A flying school trains FPV pilots in freestyle and runs its own fleet. Pupils fly through video goggles over grass in dry weather, hit something most days, and the school's own bench does the repairs. It needs a small three-inch freestyle quadcopter that stays in the under-250 g class, fits its transport cases and gives a usable picture. It should be middle-priced: crash parts must be cheap to replace, but the school accepts a good video system.

The school already owns the packs, goggles and video sets. The aircraft must take:

- a camera 20 mm wide, with two M2 threads in each side, 16 mm apart
- its video unit, 33.5 x 33.5 x 13 mm, up to 9 W, M2 threads on a 20 mm square
- four-cell packs with an XT30 plug
- a USB-C cable for set-up with the body closed

The maker is a small workshop for model aircraft and their electronics, building 3,000 a year. It can't get carbon-fibre laminate, and its printers don't run soft plastics.

| Need | Target or limit |
|---|---|
| Propeller class | 3 inch |
| Payload | 14.8 V pack, up to 80 g |
| Take-off mass, all included | under 250 g |
| Lift at full throttle | at least 4 times take-off weight |
| Gentle flight on a 660 mAh pack | at least 5 min |
| Case pocket, propellers and aerials fitted, no pack | 230 x 200 x 80 mm |
| View ahead free of propellers | 55° to each side |
| Camera uptilt, set by hand | 10° to 20° |
| Blow on one motor, up or down | 100 N without lasting damage |
| Crash repairs | hand keys, no soldering |

# The design

**What the limits leave me**

Mass rules everything. An 80 g pack leaves less than 170 g for the aircraft, and the camera and video unit already take 32 g. At 250 g the weight is 2.45 N, so four times that asks 9.8 N, or 2.45 N from each motor. The hard load is the crash: 100 N on one motor, about forty times the aircraft's weight.

Ducts would guard the propellers. A ring 78 mm across, 12 mm tall and 1 mm thick weighs about 3.5 g in plastic, so four take 14 g before their struts. That has to come out of the pack. I leave the propellers open. The motors stop on disarming, on loss of the link or when a blade is held, but by then it has cut. So the school must arm only with everyone clear, and take the propellers off before a pack is plugged in on the bench.

**Where the rotors stand**

A square X is the obvious layout. The body is up to 46 mm wide, so I keep the centre of a disc of 38 mm radius at least 61 mm off the centre line. In a square X the front rotors then stand 61 mm forward as well, and seen from the lens their discs begin about 45° off straight ahead. The brief wants 55°.

So I swing the arms out to 57° from the fore-and-aft line, on a 150 mm motor diagonal. The centres lie 62.9 mm to the side and 40.8 mm fore and aft. The discs clear the body, pass each other with about 5.5 mm between them, and enter the view at about 64° at the worst camera tilt.

**Lift and current**

I buy 1404 outrunners of 4500 rpm/V. Their torque constant is 60/(2π x 4500) = 2.1 mN m/A, so 13.4 A gives 28 mN m. I estimate that a three-blade propeller of 3 inch pitch absorbs this near 32,000 rpm and lifts 3.4 N. The shaft then delivers 94 W, against an ideal 60 W for that thrust and disc, which is believable. I load the frame with 3.5 N a motor.

Four motors at peak can draw up to 54 A. The speed controllers must be set to cut at 50 A in all, which isn't in the model yet and leaves about 12.7 N. Even 50 A is above the XT30's steady 30 A, so full throttle is for a second or two.

**Arms that take the blow**

A one-piece frame saves screws, but one bent corner scraps it. I use four separate arms, all the same piece, turned or turned over, and clamped between two plates by two M2 screws each.

With no carbon laminate, I compare phenolic laminate with metal. The blow puts 2,800 N mm on the weakest section, 28 mm inboard of the motor, where a slot leaves 4.5 mm of width in 3 mm sheet: 2,800/(4.5 x 3²/6) = 415 MPa. Phenolic is far below that. Aluminium 7075-T6 yields at about 500 MPa, so the arm holds to about 120 N. It widens from 6.5 to 9 mm toward the root; at 6.5 mm throughout, the clamp's edge would see 518 MPa. The outlines are laser-cut, and the holes and slots drilled and milled.

The plates are laminate: lighter than aluminium at equal thickness, and insulating under a live board. The two that clamp the arms are 2.5 mm glass-epoxy, because phenolic would crack there in the blow. The top one is 2 mm phenolic. All are routed.

**A 22 mm bay**

Stacking the video unit over the main board would need 29 mm: the capacitor's top stands 16 mm above the floor, and the unit is 13 mm. Side by side they fit under a top plate 22 mm up, which keeps the pack lower. The battery strap passes under that plate, above the capacitor.

One board carries the flight controller and four speed controllers. It is turned 45°, so that each edge faces an arm and takes that motor's three wires. It floats on silicone grommets. The video unit sits aft, its fins over a window in the deck.

Four turned 7075 posts carry the middle and rear of the top plate. At the nose the camera cage does it: two milled 7075 cheeks, screwed to the bottom and top plates. The camera's upper screws are the pivot, and the lower ones run in arc slots from 5° to 25°. In a 5 g pull the 15.5 g camera weighs 0.8 N, about 6 mN m at 8 mm. Two lower screws at an assumed 100 N clamp and 0.15 friction hold 2 x 15 N x 16 mm = 480 mN m.

**Soft pieces, aerials and leads**

Side panels, tail mount and feet are TPU. As soft plastic can't be printed here, they are injection moulded with 1° draft, and 12,000 feet a year suit a tool. The rear trims are moulded ASA. Panels and trims hang on the posts by eyes, and a tongue on each panel plugs into the camera cage.

Upright aerials would reach 83 mm, over the case limit. I lean them aft and outward at a 43° rise, which brings the top to 73 mm. The tail mount grips their stems and holds a snap-in USB-C port.

The battery lead rises through an opening in the top plate that passes the XT30 plug. Motor wires lie on the arms, held by a band of cloth tape. Each has a 2 mm bullet plug there, rated 20 A against the motor's 13.4 A, and a second band keeps the three plugs from parting. Frame and propeller screws have nylon locking patches, because liquid thread lock crazes polycarbonate propellers.

**Building and mending**

Press nuts and board screws go into the bare deck, then the arms, bottom plate, motors and feet. Board, motor plugs, video unit and posts follow from above, then the tail mount, trims and panels. The camera cage slides onto the panels' tongues, the top plate closes the body, and the pad and propellers come last.

To change an arm, I take off the foot and motor, cut both tapes, undo the two root screws and draw the arm out. The motor stays on its wires.

To change a motor, I take off the foot and motor, cut the outer tape and pull the three plugs. Spare motors leave the workshop with their plugs soldered on. Two swapped wires turn a motor backward, so the bench checks its spin before the propellers go on, and tapes the plugs again.

**Check against the brief**

- Propeller class: met, 3 inch (76 mm across).
- Take-off mass: missed with the heaviest pack. The aircraft is 180 g before wiring, so 70 g more already makes 250 g. Wiring and strap take roughly 10 g, which leaves a pack of about 60 g. Glass-epoxy in place of phenolic costs about 5 g of this and, at a guessed 0.4 g each, the twelve motor plugs another 5 g. The aircraft must shed over 20 g. The cheeks, panels and trims weigh only some 15 g together, and the top plate, tail mount and screws roughly 25 g more, so all of these must lose about half their weight. I doubt they can; if not, would the school fly lighter packs?
- Lift: 12.7/2.65 = 4.8 times the present 270 g with an 80 g pack, on paper; to be tested.
- Flight time: 0.66 Ah x 80 % at an estimated 5 A gives 6.3 min; to be tested.
- Case: met, 202 x 178 x 73 mm with the propellers' full sweep.
- View: met, about 64° to each side.
- Camera uptilt: met, 5° to 25°. Very fast flying would want more.
- Blow of 100 N: missed on paper. The arm holds, but up to 360 N can bear on the end of a laminate lobe, and by a simple sum phenolic cracks there first. So the deck and bottom plate are glass-epoxy, over twice as strong and a third heavier. The lobes have still to be worked out for that load, as the glass runs askew to the arms and is weaker that way. A drop test must then settle it, and show whether the motor's 4 mm bearings survive. Carbon laminate would take a harder crash.
- Repairs: met for propellers, feet, arms, motors, aerials and camera. Motor wires soldered right through would save the weight of twelve plugs, but every bent or burnt motor would then need a soldering iron. A cracked deck, a likely break in a hard crash, needs no soldering but a full strip-down, and a spare with its press nuts already in. A burnt board or torn battery lead isn't covered yet: the leads are soldered, so spare boards must come with capacitor, motor leads and XT30 lead fitted.
- Interfaces: met in size. The cheeks take a 20 mm camera with threads 16 mm apart, the deck has the video unit's 20 mm square, the battery lead ends in an XT30, and the USB-C port opens aft with the body closed. The unit's 9 W stays open, as told below.
- Price: not costed. The whole aircraft and each crash part must be priced before release.

Two more risks stay. There is no fuse, since a blown one would drop the aircraft; quadcopters of this size usually fly without. A short would drop it too, and could set the pack alight, so after each repair the bench must first power the aircraft through a current-limiting lead. In a crash over dry grass that risk stays open: I must work out how to guard the leads against cuts, and ask the school whether it will fly without a fuse. And the video unit's 9 W relies on moving air, so long waits on the ground need a heat test.

The model that follows has neither the lighter parts nor lobes worked out for the blow. Both hold up its release, as do the open points above.

design.py (build123d, millimetres) builds the pieces and their assembly, and ends with product, the parts list, where each made piece names the folder of its shop programs. Its other words: bodies: what moves as one, the first standing still; joins: how the copies of a body hold; joints: a tree, each at 0 in the pose drawn; holds_by: the pair that keeps a setting, or hand, or load; stops: copies that meet at the end of a range; cables: drawn only; order: each copy with the way it comes from, and how far; show: about six seconds of the product at work; in_place: wound, tied or threaded where it sits; yearly: how many are made in a year; spec: the ratings, loads, sizes and flows of such a product; drives: what moves each axis; tools: tool points with their payload; balances: it walks, flies, swims or balances. Part 1 of 2:

FILE: design.py
"""Three-inch freestyle FPV quadcopter. The nose points to -x; the left side is -y."""

import functools
import math

from build123d import *


# ---------------------------------------------------------------- screws
M2, M2_PITCH, M2_CLEAR, M2_CORE = 2, 0.4, 2.2, 1.6
BUTTON_HEAD, FRAME_HEAD, BUTTON_H, BUTTON_KEY = 3.5, 4, 1.2, 1.3
CAP_HEAD, CAP_H, CAP_KEY = 3.8, 2, 1.5
SINK_HEAD = 4.5
NUT_AF, NUT_H, LOCK_NUT_H = 4, 1.6, 2.2
PRESS_NUT_D, PRESS_NUT_HOLE, PRESS_NUT_L, PRESS_NUT_FLANGE, PRESS_NUT_H = 3.2, 3.175, 2, 4.6, 0.5

# ---------------------------------------------------------------- levels
FOOT_H, DECK_T, ARM_T, BAY_H, TOP_T, PAD_T = 9.5, 2.5, 3, 22, 2, 1.5
ARM_Z = FOOT_H
BOTTOM_Z = ARM_Z - DECK_T
DECK_Z = ARM_Z + ARM_T
BAY_Z = DECK_Z + DECK_T
TOP_Z = BAY_Z + BAY_H
PAD_Z = TOP_Z + TOP_T

# ---------------------------------------------------------------- frame
# An outline is a list of corners: x, y and, where it isn't the usual one, the radius.
CORNER_R = 1
DIAGONAL, ARM_ANGLE, ARM_W = 150, 57, 6.5
ARM_L = DIAGONAL / 2
ARM_SCREWS = (8, 20)  # along the arm
ARM_SLOTS = [(46, 55, 2), (57, 67, 3)]  # from, to and width, under the wires
CHEVRON, CHEVRON_W, KEY_W, KEY_H = (9.2, 6.6, 3.8), 1.7, 1.4, 2  # point, ends and half span, about the motor axis; the foot's key stands in it
MOTOR_PCD, SHAFT_RELIEF = 9, 4
ARM_TIP = [(-7.2, ARM_W / 2, 2), (-4.7, 6.9), (-2.9, 6.9), (0, 5.5, 2), (3.6, 6.9), (7.3, 6.9), (12, 0)]  # about the motor axis
ROOT_W, TAPER_SPAN, ROOT_SIDE = 9, (23, 42.3), 14.5
ROOT_GAP, ROOT_HOLE = 0.15, (4.1, 11.5)  # the roots of each side meet under the deck
ROOT_BACK = [(ARM_SCREWS[1], -6.3, 3), (13, -2.9, 6), (5, -2.9)]  # along and across the arm; widest beside the outer screw
LOBE_L, DECK_LOBE_L, LOBE_BEVEL, BOTTOM_TAIL = 27, 24.5, 1.6, 12.5
CHEEK_TOP_SCREW, CHEEK_BOTTOM_SCREWS = (-34.6, 12.5), [(-49.5, 12.5), (-42, 12.5)]
MID_POST, REAR_POST, POST_D, POST_EDGE = (17.9, 8.3), (58.4, 10.25), 3.5, 0.2
POST_THREAD, POST_PILOT = 5, 5.8  # depths
WAIST = 12.3
BOTTOM_NOSE = [(-51, 3.5, 2), (-55.3, 7.5), (-55.3, 11.3), (-52, 15), (-38, 15), (-35, 12, 2), (-17, 12, 2)]
BOTTOM_WINDOW = [(-47.5, 3), (-45.5, 6), (-40, 6), (-37, 2)]
DECK_NOSE = [(-25, 2.5), (-14.5, 12, 3)]
DECK_TAIL = [(17.5, 14.5, 2), (26.5, 14.5), (31, 10.3, 2), (43.4, 10.3, 2), (47.9, 14.5), (59, 14.5), (62.3, 11)]
DECK_WINDOWS = [[(26, 2), (31, 6), (43.4, 6), (48.4, 2)], [(51.4, 2.5), (54, 6), (58.4, 6)]]  # let air at the video unit's fins
EAR_W = 3.4
TOP_FRONT, TOP_REAR = -38.8, 61.4
TOP_TAB = [(10, WAIST), (12, 14.6), (23.5, 14.6), (25.5, WAIST), (37.5, WAIST), (40, 14.3)]
TOP_NOTCH = [(TOP_REAR, 8.3), (57.7, 6.3)]
TOP_OUTLINE = [(-39.7, 6), (-37.2, 9.7), (TOP_FRONT, 11.3, 0.5), (TOP_FRONT, 15, 0.5), (-22.7, 15), (-20.2, WAIST), *TOP_TAB, (59.5, 14.3), (TOP_REAR, 12.3), *TOP_NOTCH]
LEAD_X, LEAD_OPENING = -25, (5.8, 11.2)  # passes the XT30 plug
FRONT_SLOT = [(-17, 3.2), (-2.8, 3.2), (-6, 8.4), (-20, 8.4)]
SIDE_WINDOW = [(1.7, 3), (4.5, 3), (7.8, 8.7), (-1.8, 8.7)]
REAR_SLOT = [(31.5, 3.2), (47.5, 3.2), (50, 4.9), (46, 7.7), (28.3, 7.7)]
ARROW_WINDOW = [(19.2, 4.8), (25.2, 1.2)]
PAD_FRONT, PAD_REAR, PAD_FINGER, PAD_HOLE = -11.5, 46.3, 48.4, 4.6

# ---------------------------------------------------------------- camera and cheeks (x, z); widths count from the centre line
PIVOT, CAMERA_TILT, TILT_SWING, CAMERA_SCREWS = (-37.6, 31.8), 15, 10, 16
CAMERA_W, CAMERA_H, CAMERA_FRONT, CAMERA_BACK, CAMERA_NECK, CAMERA_THREAD = 20, 20, 14.5, 10.5, 3.5, 3  # DJI O4 Pro camera
HOOD_W, HOOD_H, LENS_D, LENS_RING, PUPIL_RINGS = 19.6, 22.5, 13, 14.6, (4.2, 2)
CHEEK_SEAT, CHEEK_INNER, CHEEK_WEB, STRUT_INNER, CHEEK_POCKET, CHEEK_RECESS, CHEEK_NICK, CHEEK_FACE, STRUT_OUTER = CAMERA_W / 2, 11.2, 12.5, 13.2, 12.8, 13.5, 14.2, 15, 18
CHEEK_CHAMFER, CHEEK_R, HEAD_POCKET, ARC_POCKET = 0.7, 1.3, 4.2, 5
CHEEK_BROW = [(TOP_FRONT - 0.1, PAD_Z + 0.3), (-54.3, 35), (-58.8, 15.5), (-54, ARM_Z)]
STRUT_KNEE, STRUT_ANKLE, STRUT_W = (-22.9, 32.2), (-32.6, 14.3), 3.6
STRUT_REAR = [(-34.2, ARM_Z), STRUT_ANKLE, STRUT_KNEE, (-21.4, TOP_Z)]
STRUT_FRONT = [(x - STRUT_W, z) for x, z in STRUT_REAR]
STRUT_LEAN = math.degrees(math.atan2(STRUT_KNEE[0] - STRUT_ANKLE[0], STRUT_KNEE[1] - STRUT_ANKLE[1]))
FACET_SLOPE = 0.62
CHEEK_WINDOW = [(-51.8, 24.6, 1.6), (-45.2, 33.6, 2), (-42.3, 32, 2), (-42.3, 20.8, 1.8)]
CHEEK_HOLLOW = [(-54.2, 18.6), (-50.4, 30.8, 3), (-47, 32.8, 3), (-38.6, 34.9, 3), (-35.6, 32, 3), (-29.3, 27.5), (-35.2, 16.6), (-36.9, 13.3), (-42, 13.7, 6)]
NOSE_NICK = [(-61, 21.2), (-51, 17.6), (-48, 29.1), (-59, 27.6)]
GAP_W, GAP_SPAN = 2.6, (1.4, 16.6)  # slit ahead of the strut, measured up the strut from its ankle
TONGUE_T, TONGUE_AT, TONGUE_SPAN, TONGUE_PLAY, TONGUE_ROOT, TONGUE_NECK, TONGUE_TIP = 1.6, 15.7, (6, 15.6), 0.1, 2, 0.2, 0.4
LENS_RELIEF = [(-62, 5), (-52.4, 5), (-52.4, 15.5, 2), (-46.5, 19, 4), (-41.5, 35, 4), (-37.5, 37, 2), (-37.5, 44), (-62, 44)]
STRUT_RELIEF = [(-39, 5), (-37.8, 11, 4), (-33.6, 17.4, 0.8), (-35.4, 19.4, 1.6), (-30.2, 28.6, 1), (-32.6, 30.6, 1.7), (-32.6, 44), (-15, 44), (-15, 5)]
WEB_RELIEF = [(-56.6, 15.6), (-52.6, 33.2), (-41, 35.9), (-41, 28.4, 2.6), (-29, 28.4), (-34, 19.7), (-39, 19.7, 8), (-47.8, 21.6, 3), (-47.8, 15.2), (-51.6, 15.2, 1), (-51.6, 8.7)]
CHIN_RELIEF = [(-47.5, 5), (-47.5, 13.4), (-44, 13.4), (-44, 5)]
RELIEF_R, CHEEK_RELIEFS = 1.6, [(CHEEK_INNER, LENS_RELIEF), (CHEEK_WEB, WEB_RELIEF), (STRUT_INNER, STRUT_RELIEF), (STRUT_INNER, CHIN_RELIEF)]  # floor and outline
CHEEK_THREAD, CHEEK_PILOT = 3.6, 4.2  # depths
CHIN_THREAD, CHIN_PILOT = 3.1, 3.7  # the lower holes end short of the clamp screw's pocket

# ---------------------------------------------------------------- side panels, trims, tail and feet
PANEL_T, PANEL_GAP = 1, 0.15
DRAFT = 1
APEX, PANEL_HIP = (-9.5, 22.9, 24.5), (22, 21.2)
PANEL_REAR, PANEL_REAR_Y, PANEL_CHIN_Z, WIRE_NOTCH_Z = 25.3, 18.6, 7.8, 17
WIRE_NOTCHES = [(-19.8, -7.4), (7.7, 17.8)]
STRAP_NOTCH, STRAP_NOTCH_Z = (-10.8, 8), 34
PANEL_TAIL = [(PANEL_REAR, 29.8, 3), (36.3, 38), (36.3, PAD_Z)]
LUG_R, LUG_T, PANEL_LUG_T, SOFT_BORE = 2.9, 2, 1.3, 3.3  # TPU grips the posts
PANEL_LUGS = (31, TOP_Z - PANEL_LUG_T)
TRIM_INNER, TRIM_T = 14.5, 1.3
TRIM_BORE, TRIM_EYES, TRIM_WEB = 3.7, [(MID_POST, 28.5), (REAR_POST, TOP_Z - LUG_T)], 10  # each trim slips over two posts
TRIM_OUTLINE = [(37.8, PAD_Z + 0.2, 2), (25, 28.3, 0.8), (52.8, 28.3, 3), (63.2, 31.8, 2), (62.4, PAD_Z + 0.2, 2)]
TRIM_SLOT, TRIM_SLOT_PITCH, TRIM_SLOT_SIZE, TRIM_SLOT_ANGLE = (37.6, 33.9), 6.45, (9.6, 1.6), 32
TAIL_FRONT, TAIL_PARTING, TAIL_HALF = 55, TOP_REAR + PANEL_GAP, 14.2
# z, then the corners of the back: the side's end, the shoulder, the spine
TAIL_ROWS = [(BAY_Z, (61.9, 13.7), (62.2, 10), (62.4, 4)), (19.5, (62.3, 13.7), (62.9, 10), (63.6, 4)), (23, (63.8, 13.6), (65.4, 10), (66.2, 4)),
             (28, (63.8, 13.6), (66, 10), (67.6, 3.5)), (33, (63.8, 13.6), (66.6, 9.5), (71, 2.6)), (36, (63.4, 13.5), (65.8, 9.5), (69.4, 4)), (39.7, (62.8, 13.4), (63.7, 9.5), (65.2, 5.5))]
TAIL_ROOM = [(60.4, BAY_Z - 1), (61.4, 19.8), (64, 23), (64, 30), (65.6, 31.5), (65.6, 34), (62.6, 37.4)]
TAIL_ROOM_W, TAIL_CHANNEL, TAIL_BORE = 7.3, 4.6, 3.4  # deck and top plate hold the mount, so it is a light fit on its posts
TAIL_WINDOW, WINDOW_BEVEL, TAIL_DISH = (REAR_POST[0], 19.6, 28), 0.9, (61.8, 3.4, 9, 0.5)
TAIL_GROOVE = [(6.4, 40), (6.6, 38.8), (8, 38.8), (10.8, 40)]  # y, z: parts the middle of the top from its ears
EYE, EYE_Y, EYE_T, EYE_HOLE, EYE_SLIT, EYE_ANGLE = (64.4, 18.1), 11.4, 2.4, 2, 1, 62  # open clips for an optional receiver's aerial
EYE_OUTLINE = [(TAIL_PARTING, 15.7, 0), (66.2, 15.9), (67.1, 17.8), (66, 19.8), (TAIL_PARTING, 21.2, 0)]
ANTENNA_ROOT, ANTENNA_RISE, ANTENNA_SPLAY, SPARE_SOCKET = (66, 10.4, 37.3), 43, 32, (68, 0, 36.3)
STEM_D, STEM_BORE, STEM_IN, STEM_OUT = 3, 2.8, 8, 30.6
SOCKET_START, STEM_FLOOR, LEAD_HOLE = 4, 1.3, 2.2  # the stem stops on a floor, whose hole stretches over the lead's plug
PORT_AT, PORT_WALL, PORT_RECESS = (65.4, 0, 26.2), 1.4, (13, 7.2)  # the flight controller's USB-C port, with room for the largest plug of that standard
PORT_BODY, PORT_FLANGE, PORT_BARB, PORT_MOUTH = (10.2, 4.4, 7.6), (11.8, 5.8, 0.8), 0.4, (8.34, 2.56)
CAP_D, CAP_TOP_D, CAP_L, CAP_SEAM, COLLAR_D, COLLAR_L = 13.4, 12, 15.3, 3.6, 5.6, 2.6
FOOT_T, SKID_W, GUSSET_T, GUSSET_W = 2.6, 2.3, 1.8, 10
FOOT_SEAT, FOOT_CORE, SLEEVE_D, SLEEVE_L = 1.2, (5.4, 1.4), 3, 1  # a foot screw squeezes its seat down to the sleeve, 1.5 short of the windings
SKID = [(-6, FOOT_H - 1), (-2.3, 0), (4.6, 0), (6.3, 1), (10.6, FOOT_H - 2.4), (10.6, FOOT_H - 1)]

# ---------------------------------------------------------------- 1404 motor and propeller
BELL_D, BELL_Z, BELL_TOP, BELL_RIM, RING_BORE, MOTOR_H, SEAT_D = 18.7, 3.7, 10.5, 17.2, 16.4, 12.5, 8
BASE_T, TUBE_D, TUBE_H, BELL_UNDER = 2.5, 5.2, 9.3, 10.2
SHAFT_D, SHAFT_OUT, CLIP_Z, CLIP_T, CLIP_GROOVE = 1.5, 4, 0.7, 0.3, 1.1
BEARING_D, BEARING_W, BEARING_Z = 4, 2, (1.3, 7.3)  # 681X ZZ
STATOR_D, STATOR_Z, STATOR_H, TEETH, TOOTH_W, AIR_GAP, MAGNETS = 14, 5, 4, 9, 1.1, 0.2, 12
COIL_SPAN, COIL_BUILD = (3.5, 6.2), 1
PROP_SCREWS, PROP_SCREW_ANGLE, HUB_D, HUB_H, BLADES = 5, 30, 10, 5, 3  # T-mount hub
BLADE_PITCH, ROOT_ANGLE, BLADE_CAMBER, BLADE_EDGE = 76.2, 33, 0.04, 0.15  # a helix, which steepens toward the hub as far as the root angle
# radius, middle of the chord (y, z), chord, thickness
BLADE = [(3.8, (-0.1, 2.5), 5.2, 1.7), (6, (0.1, 3.1), 8, 1.5), (9, (0.1, 3.6), 10.8, 1.3), (13, (0, 3.7), 12.4, 1.1), (18, (0, 3.6), 12.2, 1),
         (24, (0.1, 3.2), 11.2, 0.8), (30.5, (0, 2.5), 8.7, 0.7), (35.5, (-0.5, 1.8), 6, 0.5), (37.9, (-1.2, 1.3), 3.6, 0.4)]
AEROFOIL = [(0, 0), (0.025, 0.22), (0.1, 0.39), (0.3, 0.5), (0.5, 0.44), (0.75, 0.26), (1, 0)]  # NACA: share of the chord, half thickness

# ---------------------------------------------------------------- electrics
BOARD_X, BOARD_TURN, BOARD_W, BOARD_TIP, BOARD_T, BOARD_PATTERN, BOARD_HOLE = -3, 45, 35.5, 20.4, 1.6, 25.5, 3  # floats 1 mm clear of posts and panels
GROMMET_D, GROMMET_LIP, GROMMET_TOP = 4.4, 2, 1.2  # as squeezed by the lock nuts
BOARD_Z = BAY_Z + NUT_H + GROMMET_LIP
PHASE_PAD, PHASE_PITCH = 14.6, 4.1  # on the board, from its centre
BATTERY_PADS, BATTERY_HOLE = [(-8.4, 15.1), (-15.1, 8.4)], 2.7  # plus, minus
SOCKET_AT, VIDEO_SIDE, USB_SIDE = 9.7, 0, -90  # on the board, from its centre
SOCKET_PITCH, SOCKET_H, SOCKET_MOUTH, HEAD_SIZE, NOSE_SIZE = 1, 4.25, 0.45, (2.8, 2), (1.3, 3)  # JST SH
CAN_D, CAN_L, CAN_Z, CAN_LEG, CAN_LEG_X, CAN_PITCH, CAN_HOLE = 8, 12, 6.8, 0.6, -13.3, 3.5, 0.8
CAN_NECK, BED_SPAN, BED_W, CHIP_H = 2, (2.6, 4.2, 11), 2.4, 1.6
VIDEO_X, VIDEO_W, VIDEO_H, VIDEO_PATTERN, VIDEO_THREAD = 37.2, 33.5, 13, 20, 3  # DJI O4 Pro air unit
VIDEO_INLET, CAMERA_INLET, AERIAL_INLET = (2, 11), (-11.5, -2.6), (13, 12)  # the harness's socket on the front face; the camera's and the antennas' on the lid
CAMERA_HEAD, CAMERA_NOSE = (4, 8, 1.8), (2, 6.4, 0.8)  # the camera's board-to-board plug
AERIAL_LOOP = (37, 4)  # how far forward an antenna's lead is laid, and how near the centre line
UFL_D, UFL_H, UFL_CAP, UFL_REACH = 2, 1.2, (2.6, 0.5, 2.4), 3  # U.FL: socket; the plug's diameter, underside and top; its crimp
VENT_PITCH, VENT_SIZE, VENT_Z = 1.5, (0.8, 4), 7.5
USB_SIZE, USB_TONGUE, USB_DEPTH, USB_RIM, USB_Z = (8.9, 3.2), (6.7, 0.7), 6.2, 0.6, 2.6  # USB-C receptacle
PLUG_AT, PLUG_SIZE, PLUG_PITCH, LEAD_BEND = (-10.1, 0, 46.2), (10.7, 10.2, 5.2), 5, (-19.2, 44.3)  # XT30
WIRE_D, LEAD_D, HARNESS_D, WRAP_SPAN, WRAP_T, WRAP_LIFT = 1.1, 2.2, 0.6, (27.3, 32, TAPER_SPAN[1]), 0.25, 1.8
WIRE_CLIMB, WIRE_KNEE, WIRE_TIP = (24.4, 15.9, 0.6), 22.6, PHASE_PAD - 1.3  # along the arm, z and slope; where the wires fan out; where they end
WIRE_ARCH = [(0.14, 19.9, 1.7), (0.6, 21.8, 0)]  # share of the way from knee to pad, z and slope
MOTOR_PLUG_SPAN, MOTOR_PLUG_W, MOTOR_PLUG_PITCH, PLUG_WRAP_SPAN = (47.5, 58), 2.8, 2.9, (48.3, 57.3)  # along the arm; three bullet plugs side by side, and their tape


# ================================================================ helpers
def polar(length, angle, across=0):
    """The point so far along a direction, and so far to its left."""
    c, s = math.cos(math.radians(angle)), math.sin(math.radians(angle))
    return length * c - across * s, length * s + across * c


def on_arm(along, across=0, radius=None):
    """A corner on the rear right arm."""
    return (*polar(along, ARM_ANGLE, across), *([radius] if radius else []))


def flipped(corners, sx=1, sy=-1):
    return [(sx * x, sy * y, *r) for x, y, *r in corners]


def both_sides(half):
    """A whole outline from its right half."""
    return [*half, *flipped([c for c in half if c[1]])[::-1]]


def pairs(*points):
    return [(x, side * y) for x, y in points for side in (1, -1)]


def outline(corners, radius=CORNER_R):
    """A face through the corners, each rounded."""
    points, edges, ends = [Vector(c[0], c[1]) for c in corners], [], []
    for k, corner in enumerate(corners):
        here, r = points[k], corner[2] if len(corner) > 2 else radius
        back, on = (points[k - 1] - here).normalized(), (points[(k + 1) % len(points)] - here).normalized()
        half = math.acos(max(-1, back.dot(on))) / 2
        ends.append((here + back * (r / math.tan(half)), here + (back + on).normalized() * (r / math.sin(half) - r), here + on * (r / math.tan(half))) if r else (here,))
    for before, this in zip([ends[-1], *ends], ends):
        edges.append(Edge.make_line(before[-1], this[0]))
        if len(this) > 1:
            edges.append(Edge.make_three_point_arc(*this))
    face = Face(Wire(edges))
    return face if face.normal_at().Z > 0 else -face


def side(width):
    """The upright plane so far left of the centre line; its x and y are the aircraft's x and z."""
    return Plane.XZ.offset(width)


def facet(x, width, z, per_x, per_z):
    """An outward plane on the left side, whose width grows at the given rates."""
    return Plane((x, -width, z), z_dir=(-per_x, -1, -per_z))


def on_strut(along, ahead=0):
    """A point so far up the strut's rear edge from its ankle, and so far ahead of that edge."""
    x, z = polar(along, 90 - STRUT_LEAN, ahead)
    return STRUT_ANKLE[0] + x, STRUT_ANKLE[1] + z


def on_camera_arc(tilt):
    x, z = polar(CAMERA_SCREWS, -90 - tilt)
    return PIVOT[0] + x, PIVOT[1] + z


def on_board(u, v):
    x, y = polar(u, BOARD_TURN, v)
    return BOARD_X + x, y


QUARTERS = [(-1, -1), (1, -1), (1, 1), (-1, 1)]  # front left, rear left, rear right, front right
ARM_HOLES = [(sx * on_arm(r)[0], sy * on_arm(r)[1]) for sx, sy in QUARTERS for r in ARM_SCREWS]
MOTOR_HOLES = [polar(MOTOR_PCD / 2, 45 + 90 * k) for k in range(4)]
BOARD_HOLES = [(sx * BOARD_PATTERN / 2, sy * BOARD_PATTERN / 2) for sx, sy in QUARTERS]
STACK_HOLES = [on_board(*p) for p in BOARD_HOLES]
VIDEO_HOLES = [(sx * VIDEO_PATTERN / 2, sy * VIDEO_PATTERN / 2) for sx, sy in QUARTERS]
CAN_HOLES = [polar(CAN_LEG_X, -BOARD_TURN, s * CAN_PITCH / 2) for s in (1, -1)]
STRUT_THICK = STRUT_W * math.cos(math.radians(STRUT_LEAN))
SHOULDER = facet(0, STRUT_OUTER, STRUT_KNEE[1], 0, -FACET_SLOPE)
ANKLE = facet(0, STRUT_OUTER, STRUT_ANKLE[1], 0, FACET_SLOPE)
PORT = Plane(PORT_AT, x_dir=(0, 1, 0), z_dir=(1, 0, 0))


# ================================================================ frame
def chevron(width):
    """About the motor axis, with x along the arm."""
    point, end, half = CHEVRON
    with BuildSketch() as slot:
        for s in (1, -1):
            SlotCenterPoint(((point + end) / 2, s * half / 2), (point, 0), width)
    return slot.sketch


def arm_slots():
    """The faces that are milled out of the rear right arm."""
    with BuildSketch() as slots:
        for start, end, width in ARM_SLOTS:
            with Locations(on_arm((start + end) / 2)):
                SlotOverall(end - start, width, rotation=ARM_ANGLE)
        with Locations(Location(on_arm(ARM_L), ARM_ANGLE)):
            add(chevron(CHEVRON_W))
    return slots.sketch


def arm_half(along):
    """Half the arm's width, in its taper."""
    wide, narrow = TAPER_SPAN
    return (ARM_W + (ROOT_W - ARM_W) * (narrow - along) / (narrow - wide)) / 2


def make_arm():
    """The rear right arm; the others are the same piece, turned or turned over."""
    (wide, narrow), (end, across) = TAPER_SPAN, ROOT_BACK[-1]
    tip = [on_arm(ARM_L + x, y, *r) for x, y, *r in both_sides([(narrow - ARM_L, ARM_W / 2, 20), *ARM_TIP])]
    root = [on_arm(wide, -ROOT_W / 2, 5), *[on_arm(*corner) for corner in ROOT_BACK], (ROOT_GAP, on_arm(end, -across)[1]), (ROOT_GAP, ROOT_SIDE, 0.5), (3.5, ROOT_SIDE + 0.9, 6), on_arm(wide, ROOT_W / 2, 10)]
    slots = arm_slots()
    with BuildPart() as arm:
        with BuildSketch():
            add(outline(tip + root))
            add(slots, mode=Mode.SUBTRACT)
            with Locations(*[on_arm(r) for r in ARM_SCREWS], *[on_arm(ARM_L + x, y) for x, y in MOTOR_HOLES]):
                Circle(M2_CLEAR / 2, mode=Mode.SUBTRACT)
            with Locations(on_arm(ARM_L), ROOT_HOLE):
                Circle(SHAFT_RELIEF / 2, mode=Mode.SUBTRACT)
        extrude(amount=ARM_T)
    return arm.part


def lobe(length):
    """The corners of a plate where it runs out along the rear right arm."""
    return [on_arm(*corner) for corner in both_sides([(length - LOBE_BEVEL, ROOT_W / 2), (length, ROOT_W / 2 - LOBE_BEVEL)])]


def make_bottom_plate():
    """Carries the camera cage, and clamps the arm roots from below."""
    rear = lobe(LOBE_L)
    half = [*BOTTOM_NOSE[:-1], (-14.5, BOTTOM_NOSE[-1][1], 2), *flipped(rear, -1, 1)[::-1], (-5.4, 16.6, 10), (0, ROOT_SIDE - 1, 6), (5.4, 16.6, 10), *rear, (14, 13, 10), (BOTTOM_TAIL, 3)]
    with BuildPart() as plate:
        with BuildSketch():
            add(outline(both_sides(half)))
            add(outline(both_sides(BOTTOM_WINDOW), 1.5), mode=Mode.SUBTRACT)
            with Locations(*ARM_HOLES, *pairs(*CHEEK_BOTTOM_SCREWS), min(STACK_HOLES)):  # the last lets a key at the board's front screw
                Circle(M2_CLEAR / 2, mode=Mode.SUBTRACT)
        extrude(amount=DECK_T)
    return plate.part


def make_deck():
    """The upper bottom plate: clamps the arm roots from above, and carries board, video unit and posts."""
    rear, (x, y) = lobe(DECK_LOBE_L), max(STACK_HOLES, key=lambda p: p[1])
    ear = [(x - EAR_W - 0.4, y + 1.2, 1.1), (x - EAR_W / 2, y + EAR_W, 2), (x + EAR_W / 2, y + EAR_W, 2), (x + 2 * EAR_W, y - 3.2, 2.5)]
    half = [*DECK_NOSE, *flipped(rear, -1, 1)[::-1], *ear, *rear[:-1], (*rear[-1][:2], 0.5), (15.2, DECK_TAIL[0][1]), *DECK_TAIL[1:]]
    with BuildPart() as deck:
        with BuildSketch():
            add(outline(both_sides(half)))
            add([outline(both_sides(window), 1.5) for window in DECK_WINDOWS], mode=Mode.SUBTRACT)
            with Locations(*ARM_HOLES):
                Circle(PRESS_NUT_HOLE / 2, mode=Mode.SUBTRACT)
            with Locations(*pairs(MID_POST, REAR_POST), *[(VIDEO_X + x, y) for x, y in VIDEO_HOLES]):
                Circle(M2_CLEAR / 2, mode=Mode.SUBTRACT)
        extrude(amount=DECK_T)
        with Locations(*[Location((x, y, 0), (180, 0, 0)) for x, y in STACK_HOLES]):
            CounterSinkHole(M2_CLEAR / 2, SINK_HEAD / 2, counter_sink_angle=90)
    return deck.part


def make_top_plate():
    with BuildPart() as plate:
        with BuildSketch():
            add(outline(both_sides(TOP_OUTLINE)))
            for window in (FRONT_SLOT, SIDE_WINDOW, REAR_SLOT):
                add([outline(window, 0.85), outline(flipped(window), 0.85)], mode=Mode.SUBTRACT)
            add(outline(both_sides(ARROW_WINDOW), 0.85), mode=Mode.SUBTRACT)
            with Locations((LEAD_X, 0)):
                RectangleRounded(*LEAD_OPENING, CORNER_R, mode=Mode.SUBTRACT)
            with Locations(*pairs(CHEEK_TOP_SCREW, MID_POST, REAR_POST)):
                Circle(M2_CLEAR / 2, mode=Mode.SUBTRACT)
        extrude(amount=TOP_T)
    return plate.part


def make_battery_pad():
    inner, outer = FRONT_SLOT[1:3]
    front = [(PAD_FRONT, inner[1]), inner, outer, (PAD_FRONT, outer[1]), (PAD_FRONT - 1, WAIST)]
    rear = [(PAD_REAR, TOP_TAB[-1][1]), (PAD_REAR, REAR_SLOT[-1][1]), REAR_SLOT[-1], REAR_SLOT[0], (PAD_FINGER, REAR_SLOT[0][1], 2.8)]
    with BuildPart() as pad:
        with BuildSketch():
            add(outline(both_sides([*front, *TOP_TAB, *rear]), 0.85))
            add([outline(SIDE_WINDOW, 0.85), outline(flipped(SIDE_WINDOW), 0.85), outline(both_sides(ARROW_WINDOW), 0.85)], mode=Mode.SUBTRACT)
            with Locations(*pairs(MID_POST)):
                Circle(PAD_HOLE / 2, mode=Mode.SUBTRACT)
        extrude(amount=PAD_T)
    return pad.part


def make_post():
    with BuildPart() as post:
        Cylinder(POST_D / 2, BAY_H, align=(Align.CENTER, Align.CENTER, Align.MIN))
        chamfer(post.edges().filter_by(GeomType.CIRCLE), POST_EDGE)
        with Locations((0, 0, BAY_H), (0, 0, 0)):
            Cylinder(M2 / 2, 2 * POST_THREAD, mode=Mode.SUBTRACT)
            Cylinder(M2_CORE / 2, 2 * POST_PILOT, mode=Mode.SUBTRACT)
    return post.part


# ================================================================ camera cage
def cheek_outline():
    return outline([*CHEEK_BROW, *STRUT_REAR, (CHEEK_BROW[0][0], TOP_Z)], 0)


def arc_slot(width):
    with BuildSketch() as slot:
        SlotArc(Edge.make_three_point_arc(*[on_camera_arc(CAMERA_TILT + k * TILT_SWING) for k in (-1, 0, 1)]), width)
    return slot.sketch


def strut_gap():
    low, high = GAP_SPAN
    return outline([on_strut(low, STRUT_THICK), on_strut(high, STRUT_THICK), on_strut(high - 0.8, STRUT_THICK + GAP_W), on_strut(low + 0.8, STRUT_THICK + GAP_W)], 1.05)


def tongue_plane(ahead):
    """Across the panel's tongue, facing forward; its x runs up the strut."""
    x, z = on_strut(sum(TONGUE_SPAN) / 2, ahead)
    up, forward = polar(1, 90 - STRUT_LEAN), polar(1, 180 - STRUT_LEAN)
    return Plane((x, -TONGUE_AT, z), x_dir=(up[0], 0, up[1]), z_dir=(forward[0], 0, forward[1]))


def brow_chamfer(width, way):
    """What the bevel takes off the brow, nose and chin, at the face of that width; way is 1 outside, -1 inside."""
    cuts, reach = [], 1.5
    for a, b in zip(CHEEK_BROW, CHEEK_BROW[1:]):
        along = Vector(b[0] - a[0], 0, b[1] - a[1])
        inward = Vector(-along.Z, 0, along.X).normalized()
        start, out = Vector(a[0], -width, a[1]) - along.normalized(), Vector(0, -way, 0)
        corners = [start + inward * (CHEEK_CHAMFER + reach) + out * reach, start - inward * reach - out * (CHEEK_CHAMFER + reach), start - inward * reach + out * reach]
        cuts.append(Solid.extrude(Face(Wire.make_polygon(corners)), along + along.normalized() * 2))
    return cuts


@functools.cache
def make_cheek_left():
    blank, hollow, gap, window = cheek_outline(), outline(CHEEK_HOLLOW, CHEEK_R), strut_gap(), outline(CHEEK_WINDOW)
    slot, slot_pocket = arc_slot(M2_CLEAR), arc_slot(ARC_POCKET)
    with BuildPart() as strut:
        with BuildSketch(side(CHEEK_FACE - 1)):
            add(outline(STRUT_REAR + STRUT_FRONT[::-1], 0))
        extrude(amount=STRUT_OUTER - CHEEK_FACE + 1)
        split(bisect_by=SHOULDER, keep=Keep.BOTTOM)
        split(bisect_by=ANKLE, keep=Keep.BOTTOM)
    with BuildPart() as cheek:
        with BuildSketch(side(CHEEK_SEAT)):
            add(blank)
        extrude(amount=CHEEK_FACE - CHEEK_SEAT)
        for floor, face in ((CHEEK_NICK, outline(NOSE_NICK, 0)), (CHEEK_RECESS, hollow), (CHEEK_POCKET, slot_pocket), (0, window), (0, slot), (0, gap)):
            with BuildSketch(side(floor)):
                add(face)
            extrude(amount=STRUT_OUTER, mode=Mode.SUBTRACT)
        add(strut.part)
        with Locations(side(CHEEK_FACE).location * Pos(*PIVOT)):
            CounterBoreHole(M2_CLEAR / 2, HEAD_POCKET / 2, CHEEK_FACE - CHEEK_POCKET)
        for floor, corners in CHEEK_RELIEFS:
            with BuildSketch(side(floor)):
                add(outline(corners, RELIEF_R))
            extrude(amount=-floor, mode=Mode.SUBTRACT)
        add(brow_chamfer(CHEEK_FACE, 1) + brow_chamfer(CHEEK_INNER, -1), mode=Mode.SUBTRACT)
        with BuildSketch(tongue_plane(-1)):
            SlotOverall(TONGUE_SPAN[1] - TONGUE_SPAN[0] + 2 * TONGUE_PLAY, TONGUE_T + 2 * TONGUE_PLAY)
        extrude(amount=STRUT_THICK + 1.5, mode=Mode.SUBTRACT)
        with Locations((CHEEK_TOP_SCREW[0], -CHEEK_TOP_SCREW[1], TOP_Z)):
            Cylinder(M2 / 2, 2 * CHEEK_THREAD, mode=Mode.SUBTRACT)
            Cylinder(M2_CORE / 2, 2 * CHEEK_PILOT, mode=Mode.SUBTRACT)
        with Locations(*[(x, -y, ARM_Z) for x, y in CHEEK_BOTTOM_SCREWS]):
            Cylinder(M2 / 2, 2 * CHIN_THREAD, mode=Mode.SUBTRACT)
            Cylinder(M2_CORE / 2, 2 * CHIN_PILOT, mode=Mode.SUBTRACT)
    return cheek.part


def mirrored(part):
    with BuildPart() as other:
        add(mirror(part, Plane.XZ, mode=Mode.PRIVATE))
    return other.part


def make_cheek_right():
    return mirrored(make_cheek_left())


def make_camera():
    """Looks along -x; the origin is on the pivot."""
    axis = Plane((0, 0, -CAMERA_SCREWS / 2), x_dir=(0, 1, 0), z_dir=(-1, 0, 0))
    with BuildPart() as camera:
        with BuildSketch(axis.offset(-CAMERA_BACK)):
            RectangleRounded(CAMERA_W, CAMERA_H, 0.8)
        extrude(amount=CAMERA_BACK + CAMERA_NECK)
        chamfer(camera.faces().sort_by(Axis.X)[-1].edges(), 0.6)
        with BuildSketch(axis.offset(CAMERA_NECK)):
            RectangleRounded(HOOD_W - 1.6, CAMERA_H - 1, 8)
        with BuildSketch(axis.offset(CAMERA_FRONT - 2)):
            RectangleRounded(HOOD_W, HOOD_H, 8.5)
        loft()
        with BuildSketch(axis.offset(CAMERA_FRONT - 2)):
            RectangleRounded(HOOD_W, HOOD_H, 8.5)
        extrude(amount=2.6)
        with BuildSketch(axis.offset(CAMERA_FRONT)):  # the hood's lip stands in two petals
            RectangleRounded(HOOD_W - 1.4, HOOD_H - 1.4, 7.8)
            Rectangle(2 * HOOD_H, 9, rotation=35)
        extrude(amount=1, mode=Mode.SUBTRACT)
        with BuildSketch(axis.offset(CAMERA_FRONT - 0.3)):
            Circle(LENS_RING / 2)
        extrude(amount=1, mode=Mode.SUBTRACT)
        with BuildSketch(axis.offset(CAMERA_FRONT - 1.5)):
            Circle(LENS_D / 2)
        extrude(amount=2, mode=Mode.SUBTRACT)
        with Locations(*[Location((0, s * CAMERA_W / 2, z), (90, 0, 0)) for s in (1, -1) for z in (0, -CAMERA_SCREWS)]):
            Cylinder(M2 / 2, 2 * CAMERA_THREAD, mode=Mode.SUBTRACT)
    return camera.part


def make_camera_lens():
    with BuildPart() as lens:
        with BuildSketch(Plane.XY.offset(-CAMERA_SCREWS / 2)):
            with BuildLine():
                Polyline((-CAMERA_FRONT + 0.5, LENS_D / 2), (-CAMERA_FRONT + 1.5, LENS_D / 2), (-CAMERA_FRONT + 1.5, 0), (-CAMERA_FRONT - 0.5, 0))
                TangentArc((-CAMERA_FRONT - 0.5, 0), (-CAMERA_FRONT + 0.5, LENS_D / 2), tangent=(0, 1))
            make_face()
        revolve(axis=Axis((0, 0, -CAMERA_SCREWS / 2), (1, 0, 0)))
        for k, diameter in enumerate(PUPIL_RINGS):  # the elements inside the glass
            with BuildSketch(Plane.YZ.offset(-CAMERA_FRONT - 0.3 + 0.1 * k)):
                with Locations((0, -CAMERA_SCREWS / 2)):
                    Circle(diameter / 2)
            extrude(amount=-1, mode=Mode.SUBTRACT)
    return lens.part


# ================================================================ covers
@functools.cache
def panel_skin(inset=0):
    """All that lies inboard of the left panel's facets, less a wall."""
    x, width, z = APEX
    flare = (width - STRUT_OUTER) / (x - STRUT_ANKLE[0])
    brow = Vector(STRUT_KNEE[0] - x, width - STRUT_OUTER, STRUT_KNEE[1] - z).cross(Vector(STRUT_ANKLE[0] - x, width - STRUT_OUTER, STRUT_ANKLE[1] - z))
    facets = [SHOULDER, Plane((x, -width, z), z_dir=brow if brow.Y < 0 else -brow), facet(x, width, z, flare, 0), facet(STRUT_ANKLE[0], STRUT_OUTER, STRUT_ANKLE[1], flare, FACET_SLOPE),
              facet(x, width, z, (PANEL_HIP[1] - width) / (PANEL_HIP[0] - x), 0), facet(*PANEL_HIP, z, (PANEL_REAR_Y - PANEL_HIP[1]) / (PANEL_REAR - PANEL_HIP[0]), 0)]
    with BuildPart() as skin:
        Box(160, 80, 140)
        for plane in facets[:-1]:
            split(bisect_by=plane.offset(-inset), keep=Keep.BOTTOM)
        with BuildPart(mode=Mode.SUBTRACT):  # the rear edge turns in toward the video unit
            with Locations((40, -PANEL_REAR_Y - 10 + 1.2 * inset, 0)):
                Box(80, 20, 140)
            split(bisect_by=facets[-1].offset(-inset), keep=Keep.TOP)
    return skin.part


def panel_outline():
    (a, b), (c, d) = WIRE_NOTCHES
    front = [(x + PANEL_GAP, z, 0) for x, z in STRUT_REAR[::-1]]
    bottom = [(front[-1][0] - 0.5, PANEL_CHIN_Z), (a, PANEL_CHIN_Z), (a, WIRE_NOTCH_Z), (b, WIRE_NOTCH_Z), (b, BAY_Z), (c, BAY_Z), (c, WIRE_NOTCH_Z), (d, WIRE_NOTCH_Z), (d, BAY_Z), (PANEL_REAR, BAY_Z)]
    tab = [(TOP_TAB[3][0] - 0.2, PAD_Z), (TOP_TAB[2][0] + 1.3, TOP_Z), (TOP_TAB[1][0] - 1.3, TOP_Z), (TOP_TAB[0][0] + 0.2, PAD_Z)]
    strap = [(STRAP_NOTCH[1], PAD_Z), (STRAP_NOTCH[1], STRAP_NOTCH_Z, 1.5), (STRAP_NOTCH[0], STRAP_NOTCH_Z, 1.5), (STRAP_NOTCH[0], PAD_Z)]
    return outline([*front[:-1], *bottom, *PANEL_TAIL, *tab, *strap, (front[0][0] + 1.2, PAD_Z)], 0.3)


def lug(post, z, reach, bore, web=0.15, thick=LUG_T):
    """A flat eye on a left post, drafted toward its end, that reaches out to the given width and runs aft there in a web."""
    x, y = post
    lean = math.tan(math.radians(DRAFT))
    with BuildPart() as eye:
        with BuildSketch(Plane.XY.offset(z)):
            with Locations((x, -y)):
                Circle(LUG_R)
            Polygon((x - LUG_R, -y), (x - LUG_R - 0.15, -reach), (x + LUG_R + web, -reach), (x + LUG_R, -y), align=None)
        extrude(amount=thick)
        split(bisect_by=Plane((x, -reach, z), z_dir=(0, lean, -1)), keep=Keep.BOTTOM)
        split(bisect_by=Plane((x, -y - 4, z + thick), z_dir=(0, lean, 1)), keep=Keep.BOTTOM)
        with Locations((x, -y, z)):
            Cylinder(bore / 2, 4 * thick, mode=Mode.SUBTRACT)
    return eye.part


def over_tongue(start, end):
    """All that lies outboard of the tongue's middle, between two distances ahead of the strut's rear edge."""
    low, high = TONGUE_SPAN
    with BuildPart() as block:
        with BuildSketch(side(TONGUE_AT)):
            add(outline([on_strut(low, start), on_strut(high, start), on_strut(high, end), on_strut(low, end)], 0))
        extrude(amount=APEX[1] - TONGUE_AT)
    return block.part


@functools.cache
def make_panel_left():
    outer, inner, shape = panel_skin(), panel_skin(PANEL_T), panel_outline()
    lugs = [lug(MID_POST, z, APEX[1], SOFT_BORE, thick=PANEL_LUG_T) & panel_skin(PANEL_T / 2) for z in PANEL_LUGS]
    root = over_tongue(-TONGUE_ROOT, -TONGUE_NECK) & panel_skin(PANEL_T / 2)
    with BuildPart() as panel:
        with BuildSketch(side(0)):
            add(shape)
        extrude(amount=APEX[1] + 1)
        add(outer, mode=Mode.INTERSECT)
        add(inner, mode=Mode.SUBTRACT)
        add([*lugs, root])
        with BuildSketch(tongue_plane(-TONGUE_ROOT)):  # plugs through the cheek's strut
            SlotOverall(TONGUE_SPAN[1] - TONGUE_SPAN[0], TONGUE_T)
        extrude(amount=TONGUE_ROOT + STRUT_THICK + TONGUE_TIP)
    return panel.part


def make_panel_right():
    return mirrored(make_panel_left())


@functools.cache
def make_trim_left():
    shape, front, rear = outline(TRIM_OUTLINE), *TRIM_EYES
    eyes = [lug(*front, TRIM_INNER + 0.2, TRIM_BORE, TRIM_WEB), lug(*rear, TRIM_INNER + 0.2, TRIM_BORE)]
    with BuildPart() as trim:
        with BuildSketch(side(TRIM_INNER)):
            add(shape)
        extrude(amount=TRIM_T)
        fillet(trim.faces().sort_by(Axis.Y)[0].edges(), 0.6)
        with BuildSketch(side(TRIM_INNER)):
            with Locations(*[(TRIM_SLOT[0] + k * TRIM_SLOT_PITCH, TRIM_SLOT[1]) for k in range(3)]):
                SlotOverall(*TRIM_SLOT_SIZE, rotation=TRIM_SLOT_ANGLE)
        extrude(amount=TRIM_T, mode=Mode.SUBTRACT)
        with BuildSketch(side(TRIM_INNER)):  # runs forward behind the panel
            with Locations((MID_POST[0] - LUG_R - 0.3, front[1] - 0.1)):
                Rectangle(2 * LUG_R + TRIM_WEB, LUG_T + 0.2, align=(Align.MIN, Align.MIN))
        extrude(amount=TRIM_T - 0.2)
        add(eyes)
    return trim.part


def make_trim_right():
    return mirrored(make_trim_left())


def antenna_plane(s):
    """At the mouth of the right (1) or left (-1) socket, facing along the stem; 0 is the spare socket on the spine."""
    flat, up = polar(1, ANTENNA_RISE)
    x, y = polar(flat, s * ANTENNA_SPLAY)
    origin = (ANTENNA_ROOT[0], s * ANTENNA_ROOT[1], ANTENNA_ROOT[2]) if s else SPARE_SOCKET
    return Plane(origin, x_dir=(-y, x, 0), z_dir=(x, y, up))


def tail_room():
    """The hollow between the posts, open to the front."""
    lean = math.tan(math.radians(DRAFT))
    front = TAIL_FRONT - 1
    with BuildPart() as room:
        with BuildSketch(side(0)):
            add(outline([(front, TAIL_ROOM[0][1]), *TAIL_ROOM, (front, TAIL_ROOM[-1][1] + 0.2)], 0))
        extrude(amount=TAIL_ROOM_W + 1, both=True)
        for s in (1, -1):
            split(bisect_by=Plane((front, s * TAIL_ROOM_W, 0), z_dir=(lean, s, 0)), keep=Keep.BOTTOM)
            with BuildPart(mode=Mode.SUBTRACT):  # the shoulder that holds an antenna
                Box(200, 40, 100)
                split(bisect_by=Plane((front, s * TAIL_CHANNEL, 0), z_dir=(lean, s, 0)), keep=Keep.TOP)
                split(bisect_by=antenna_plane(s).offset(-STEM_IN - STEM_FLOOR), keep=Keep.TOP)
    return room.part


def eye_core(s, length):
    """What a side core keeps free in the right (1) or left (-1) clip."""
    with BuildPart() as core:
        with BuildSketch(side(-s * (EYE_Y - EYE_T / 2 - 0.2))):
            with Locations(Location(EYE, EYE_ANGLE)):
                Circle(EYE_HOLE / 2)
                Rectangle(1.5 * EYE_HOLE, EYE_SLIT, align=(Align.MIN, Align.CENTER))
        extrude(amount=-s * length)
    return core.part


def tail_window(grow=0):
    x, low, high = TAIL_WINDOW
    return outline([(TAIL_FRONT - 1, low - 0.6 - grow, 0), (x + grow, low - grow, 1.5 + grow), (x + grow, high + grow, 1.5 + grow), (TAIL_FRONT - 1, high + 0.6 + grow, 0)])


def tail_dish():
    x, length, width, depth = TAIL_DISH
    with BuildPart() as dish:
        with BuildSketch(Plane.XY.offset(TAIL_ROWS[-1][0] - depth)):
            with Locations((x, 0)):
                RectangleRounded(length, width, 0.6)
        extrude(amount=2)
    return dish.part


@functools.cache
def moulded_tail():
    lean, top = math.tan(math.radians(DRAFT)), TAIL_ROWS[-1][0]
    cores = [tail_room(), tail_dish(), *[eye_core(s, EYE_T + 0.4) for s in (1, -1)]]
    front = [(TAIL_FRONT, TAIL_HALF - 2.4), (TAIL_FRONT + 1.6, TAIL_HALF - 0.5), (TAIL_PARTING, TAIL_HALF)]
    notch = [(TOP_NOTCH[1][0] + 0.2, TOP_NOTCH[1][1] - 0.2), (TAIL_PARTING, TOP_NOTCH[0][1] - 0.2)]
    with BuildPart() as seats:  # room for the top plate and the trims' eyes
        with BuildSketch(Plane.XY.offset(TOP_Z - LUG_T - 0.2)):
            add(outline(both_sides([(TAIL_FRONT - 1, 16), (TAIL_PARTING, 16), *notch[::-1]]), 0))
        extrude(amount=6)
        split(bisect_by=Plane((TAIL_PARTING, 0, TOP_Z - LUG_T + 0.05), z_dir=(-lean, 0, 1)), keep=Keep.TOP)
    with BuildPart() as eye:
        with BuildSketch(side(EYE_Y)):
            add(outline(EYE_OUTLINE, 0.5))
        extrude(amount=EYE_T / 2, both=True)
        for s in (1, -1):
            split(bisect_by=Plane((TAIL_PARTING, -EYE_Y + s * EYE_T / 2, 0), z_dir=(lean, s, 0)), keep=Keep.BOTTOM)
    with BuildPart() as tail:
        for z, *back in TAIL_ROWS:
            with BuildSketch(Plane.XY.offset(z)):
                Polygon(*both_sides(front + back)[::-1], align=None)
        loft(ruled=True)
        for way in (1, -1):
            split(bisect_by=Plane((TAIL_PARTING, 0, BAY_Z), z_dir=(way * lean, 0, -1)), keep=Keep.BOTTOM)
            split(bisect_by=Plane((TAIL_PARTING, 0, top), z_dir=(way * lean, 0, 1)), keep=Keep.BOTTOM)
        add([eye.part, mirror(eye.part, Plane.XZ, mode=Mode.PRIVATE)])
        add([*cores, seats.part], mode=Mode.SUBTRACT)
        with BuildSketch(side(0)):
            add(tail_window())
        extrude(amount=TAIL_HALF + 1, both=True, mode=Mode.SUBTRACT)
        for s in (1, -1):
            for width, grow in ((TAIL_HALF - WINDOW_BEVEL, 0), (TAIL_HALF, WINDOW_BEVEL)):
                with BuildSketch(side(s * width)):
                    add(tail_window(grow))
            loft(ruled=True, mode=Mode.SUBTRACT)
            with BuildSketch(Plane.YZ.offset(TAIL_PARTING)):
                add(outline(flipped(TAIL_GROOVE, s, 1), 0))
            extrude(amount=6, dir=(1, 0, -2 * lean), mode=Mode.SUBTRACT)
        with Locations(*[(x, y, BAY_Z) for x, y in pairs(REAR_POST)]):
            Cylinder(TAIL_BORE / 2, 3 * BAY_H, mode=Mode.SUBTRACT)
        with BuildSketch(PORT):
            RectangleRounded(*PORT_RECESS, 2.6)
        extrude(amount=5, taper=-2 * DRAFT, mode=Mode.SUBTRACT)
        with BuildSketch(PORT):
            RectangleRounded(*PORT_BODY[:2], 1.8)
        extrude(amount=-PORT_WALL - 0.5, mode=Mode.SUBTRACT)
    return tail.part


def make_tail():
    moulding = moulded_tail()
    with BuildPart() as tail:
        add(moulding)
        with Locations(*[antenna_plane(s).offset(SOCKET_START).location for s in (1, 0, -1)]):
            CounterBoreHole(LEAD_HOLE / 2, STEM_BORE / 2, SOCKET_START + STEM_IN, SOCKET_START + STEM_IN + STEM_FLOOR + 0.5)
    return tail.part


@functools.cache
def make_foot():
    """About the motor axis, with x along the arm."""
    sole, lean, key = FOOT_H - FOOT_T, math.tan(math.radians(DRAFT)), chevron(KEY_W)
    with BuildPart() as skid:
        with BuildSketch(Plane.XZ):
            add(outline(SKID, 0.3))
        extrude(amount=SKID_W, both=True)
        for s in (1, -1):
            split(bisect_by=Plane((0, s * SKID_W / 2, 0), z_dir=(0, s, -lean)), keep=Keep.BOTTOM)
    with BuildPart() as foot:
        with BuildSketch(Plane.XY.offset(sole)):
            add(outline(both_sides([ARM_TIP[0][:2], ARM_TIP[1], *ARM_TIP[-2:]])))
        extrude(amount=FOOT_T)
        with BuildSketch(Plane.XY.offset(0.8)):
            Rectangle(GUSSET_T - 0.3, SKID_W)
        with BuildSketch(Plane.XY.offset(sole)):
            Rectangle(GUSSET_T, GUSSET_W)
        loft()
        add(skid.part)
        with Locations(*[(x, y, sole) for x, y in MOTOR_HOLES[0::2]]):  # these heads bear on the arm
            Cylinder(BUTTON_HEAD / 2 + 0.1, 3 * FOOT_T, mode=Mode.SUBTRACT)
        with Locations(*[(x, y, 0) for x, y in MOTOR_HOLES[1::2]]):
            Cylinder(SLEEVE_D / 2, 3 * FOOT_H, mode=Mode.SUBTRACT)
            Cylinder(FRAME_HEAD / 2 + 0.05, 2 * (FOOT_H - FOOT_SEAT), mode=Mode.SUBTRACT)
        with Locations((0, 0, FOOT_H)):
            Cylinder(FOOT_CORE[0] / 2, 2 * FOOT_CORE[1], mode=Mode.SUBTRACT)
        with BuildSketch(Plane.XY.offset(FOOT_H)):
            add(key)
        extrude(amount=KEY_H)
    return foot.part


def make_foot_sleeve():
    return tube(SLEEVE_D, M2 + 0.1, 0, SLEEVE_L)


# ================================================================ rotor
def blade_section(radius, middle, chord, thick):
    """Points from the trailing edge over the back, round the nose and along the face."""
    angle = min(ROOT_ANGLE, math.degrees(math.atan(BLADE_PITCH / (math.tau * radius))))
    rows = [*AEROFOIL[::-1], *AEROFOIL[1:]]
    signs = [1] * len(AEROFOIL) + [-1] * (len(AEROFOIL) - 1)
    flat = [((0.5 - at) * chord, 4 * BLADE_CAMBER * chord * at * (1 - at) + s * (half * thick + at ** 2 * BLADE_EDGE / 2)) for (at, half), s in zip(rows, signs)]
    return [Vector(middle) + Vector(polar(u, angle, v)) for u, v in flat]

@functools.cache
def make_propeller_ccw():
    with BuildPart() as blade:
        for row in BLADE:
            points = blade_section(*row)
            with BuildSketch(Plane.YZ.offset(row[0])):
                with BuildLine():
                    add(Edge.make_spline(points, parameters=list(range(len(points)))))
                    Line(points[-1], points[0])
                make_face()
        loft()
    with BuildPart() as propeller:
        Cone(HUB_D / 2, HUB_D / 2 - HUB_H * math.tan(math.radians(DRAFT)), HUB_H, align=(Align.CENTER, Align.CENTER, Align.MIN))
        with PolarLocations(0, BLADES):
            add(blade.part)
        Cylinder(SHAFT_D / 2 + 0.01, 3 * HUB_H, mode=Mode.SUBTRACT)
        with PolarLocations(PROP_SCREWS / 2, 2, PROP_SCREW_ANGLE):
            Cylinder(M2_CLEAR / 2, 3 * HUB_H, mode=Mode.SUBTRACT)
    return propeller.part


def make_propeller_cw():
    return mirrored(make_propeller_ccw())


def tube(outer, bore, low, high):
    with BuildPart() as ring:
        with BuildSketch(Plane.XY.offset(low)):
            Circle(outer / 2)
            if bore:
                Circle(bore / 2, mode=Mode.SUBTRACT)
        extrude(amount=high - low)
    return ring.part


def make_motor_base():
    with BuildPart() as base:
        with BuildSketch() as cross:
            for angle in (45, -45):
                SlotCenterToCenter(MOTOR_PCD, 3.6, rotation=angle)
            Circle(TUBE_D / 2 + 1)
            with Locations(*MOTOR_HOLES):
                Circle(M2 / 2, mode=Mode.SUBTRACT)
        extrude(amount=BASE_T)
        Cylinder(TUBE_D / 2, TUBE_H, align=(Align.CENTER, Align.CENTER, Align.MIN))
        Cylinder(BEARING_D / 2 - 0.4, 3 * TUBE_H, mode=Mode.SUBTRACT)
        Cylinder(BEARING_D / 2, 2 * (BEARING_Z[0] + BEARING_W), mode=Mode.SUBTRACT)
        with Locations((0, 0, TUBE_H)):
            Cylinder(BEARING_D / 2, 2 * BEARING_W, mode=Mode.SUBTRACT)
    return base.part


def make_motor_bearing():
    with BuildPart() as bearing:
        add(tube(BEARING_D, SHAFT_D + 0.02, 0, BEARING_W))
        for z in (0, BEARING_W - 0.1):  # the shields lie below the rings
            add(tube(BEARING_D - 0.7, SHAFT_D + 0.7, z, z + 0.1), mode=Mode.SUBTRACT)
    return bearing.part


@functools.cache
def make_motor_stator():
    with BuildPart() as stator:
        with BuildSketch(Plane.XY.offset(STATOR_Z)):
            Circle(STATOR_D / 2)
            Circle(STATOR_D / 2 - 0.6, mode=Mode.SUBTRACT)
            with PolarLocations(STATOR_D / 2, TEETH, 180 / TEETH):
                Rectangle(2, 1, mode=Mode.SUBTRACT)
            with PolarLocations(STATOR_D / 2 - 2.3, TEETH):
                Rectangle(4, TOOTH_W)
            Circle(COIL_SPAN[0] - 0.1)
            Circle(TUBE_D / 2, mode=Mode.SUBTRACT)
        extrude(amount=STATOR_H)
    return stator.part


def make_motor_windings():
    """Nine coils, and the ring of their links under the stack."""
    with BuildPart() as coil:
        for r, width in zip(COIL_SPAN, (2.3, 3.6)):
            with BuildSketch(Plane.YZ.offset(r)):
                with Locations((0, STATOR_Z + STATOR_H / 2)):
                    RectangleRounded(width, STATOR_H + 2 * COIL_BUILD, 1)
        loft()
        with Locations((STATOR_D / 2, 0, STATOR_Z + STATOR_H / 2)):
            Box(STATOR_D, TOOTH_W, STATOR_H, mode=Mode.SUBTRACT)
    with BuildPart() as windings:
        add(tube(9.6, 8, STATOR_Z - COIL_BUILD - 0.5, STATOR_Z - COIL_BUILD + 0.3))
        with PolarLocations(0, TEETH):
            add(coil.part)
    return windings.part


def make_motor_ring():
    with BuildPart() as ring:
        with BuildSketch(Plane.XZ):
            with BuildLine():
                barrel = ThreePointArc((BELL_D / 2 - 0.35, BELL_Z), (BELL_D / 2, BELL_Z + 2.5), (BELL_RIM / 2 + 0.1, BELL_TOP))
                Polyline(barrel @ 1, (RING_BORE / 2, BELL_TOP), (RING_BORE / 2, BELL_Z), barrel @ 0)
            make_face()
        revolve(axis=Axis.Z)
    return ring.part


def make_motor_magnet():
    with BuildPart() as magnet:
        with BuildSketch(Plane.XZ):
            with Locations((STATOR_D / 2 + AIR_GAP, STATOR_Z)):
                Rectangle((RING_BORE - STATOR_D) / 2 - AIR_GAP, STATOR_H, align=(Align.MIN, Align.MIN))
        revolve(axis=Axis.Z, revolution_arc=300 / MAGNETS)
    return magnet.part


def make_motor_bell():
    """Rim, three forked spokes and the propeller's seat; the screws lie on x."""
    rim, seat, under = RING_BORE / 2, SEAT_D / 2, BELL_UNDER
    with BuildPart() as bell:
        with BuildSketch(Plane.XZ):
            Polygon((SHAFT_D / 2, TUBE_H + 0.05), (1.1, TUBE_H + 0.05), (1.6, under), (rim - 1, under), (rim - 0.8, STATOR_Z + STATOR_H), (rim, STATOR_Z + STATOR_H), (rim, BELL_TOP), (BELL_RIM / 2 + 0.1, BELL_TOP),
                    (rim, BELL_TOP + 0.5), (rim - 0.8, BELL_TOP + 0.6), (seat + 0.4, MOTOR_H - 0.5), (seat, MOTOR_H), (SHAFT_D / 2, MOTOR_H), align=None)
        revolve(axis=Axis.Z)
        with BuildSketch():
            Circle(rim - 0.9)
            Circle(seat + 0.3, mode=Mode.SUBTRACT)
            with PolarLocations(rim, BLADES, 10):
                Rectangle(2 * rim, 2.6, mode=Mode.SUBTRACT)
            with PolarLocations((rim + seat) / 2 - 0.2, BLADES, 10):
                SlotOverall(2.6, 1)
        extrude(amount=MOTOR_H, mode=Mode.SUBTRACT)
        with PolarLocations(PROP_SCREWS / 2, 2):
            Cylinder(M2 / 2, 3 * MOTOR_H, mode=Mode.SUBTRACT)
    return bell.part


def make_motor_shaft():
    with BuildPart() as shaft:
        add(tube(SHAFT_D, 0, 0.3, MOTOR_H + SHAFT_OUT))
        chamfer(shaft.edges().sort_by(Axis.Z)[-1], 0.2)
        add(tube(SHAFT_D + 1, CLIP_GROOVE, CLIP_Z, CLIP_Z + CLIP_T), mode=Mode.SUBTRACT)
    return shaft.part


def make_motor_clip():
    with BuildPart() as clip:
        add(tube(2.8, CLIP_GROOVE, CLIP_Z, CLIP_Z + CLIP_T))
        with Locations((1, 0, CLIP_Z)):
            Box(2, 0.9, 1, mode=Mode.SUBTRACT)
    return clip.part


def make_motor_washer():
    return tube(2.2, SHAFT_D + 0.02, CLIP_Z + CLIP_T, BEARING_Z[0] - 0.02)


def make_wire_wrap():
    """Cloth tape round an arm and its three wires; x runs along the arm."""
    with BuildPart() as wrap:
        for grow, mode in ((WRAP_T, Mode.ADD), (0, Mode.SUBTRACT)):
            for r, lift in zip(WRAP_SPAN, (WRAP_LIFT, 0, 0)):  # the wires rise toward the board
                half, crown, top = arm_half(r) + grow, 2 * WIRE_D + grow / 2, ARM_T + WIRE_D + 0.2 + lift + grow
                with BuildSketch(Plane.YZ.offset(r)):
                    add(outline([(half, -grow, grow), (half, ARM_T + 0.3), (crown, top), (-crown, top), (-half, ARM_T + 0.3), (-half, -grow, grow)], 0.3 + grow))
            loft(ruled=True, mode=mode)
    return wrap.part


def make_plug_wrap():
    """Cloth tape round an arm and its three motor plugs; x runs along the arm."""
    start, end = PLUG_WRAP_SPAN
    with BuildPart() as band:
        with BuildSketch(Plane.YZ.offset(start)):
            for grow, mode in ((WRAP_T, Mode.ADD), (0, Mode.SUBTRACT)):
                crown = MOTOR_PLUG_PITCH + MOTOR_PLUG_W / 2 + 0.1 + grow
                half = [(ARM_W / 2 + grow, -grow, grow), (crown, ARM_T + 0.9), (crown, ARM_T + MOTOR_PLUG_W + grow)]
                add(outline(half + flipped(half, -1, 1)[::-1], 0.3 + grow), mode=mode)
        extrude(amount=end - start)
    return band.part


def make_motor_plug():
    """A bullet and its socket, joined, in their sleeves. It lies on z = 0; x runs along the arm."""
    start, end = MOTOR_PLUG_SPAN
    with BuildPart() as plug:
        with BuildSketch(Plane.YZ.offset(start)):
            with Locations((0, MOTOR_PLUG_W / 2)):
                RectangleRounded(MOTOR_PLUG_W, MOTOR_PLUG_W, 0.9)
        extrude(amount=end - start)
    return plug.part


# ================================================================ electrics
def board_outline():
    half, flat = BOARD_W / 2, BOARD_TIP * math.sqrt(2) - BOARD_W / 2
    return outline([polar(half, 90 * k, s * flat) for k in range(4) for s in (-1, 1)], 6)
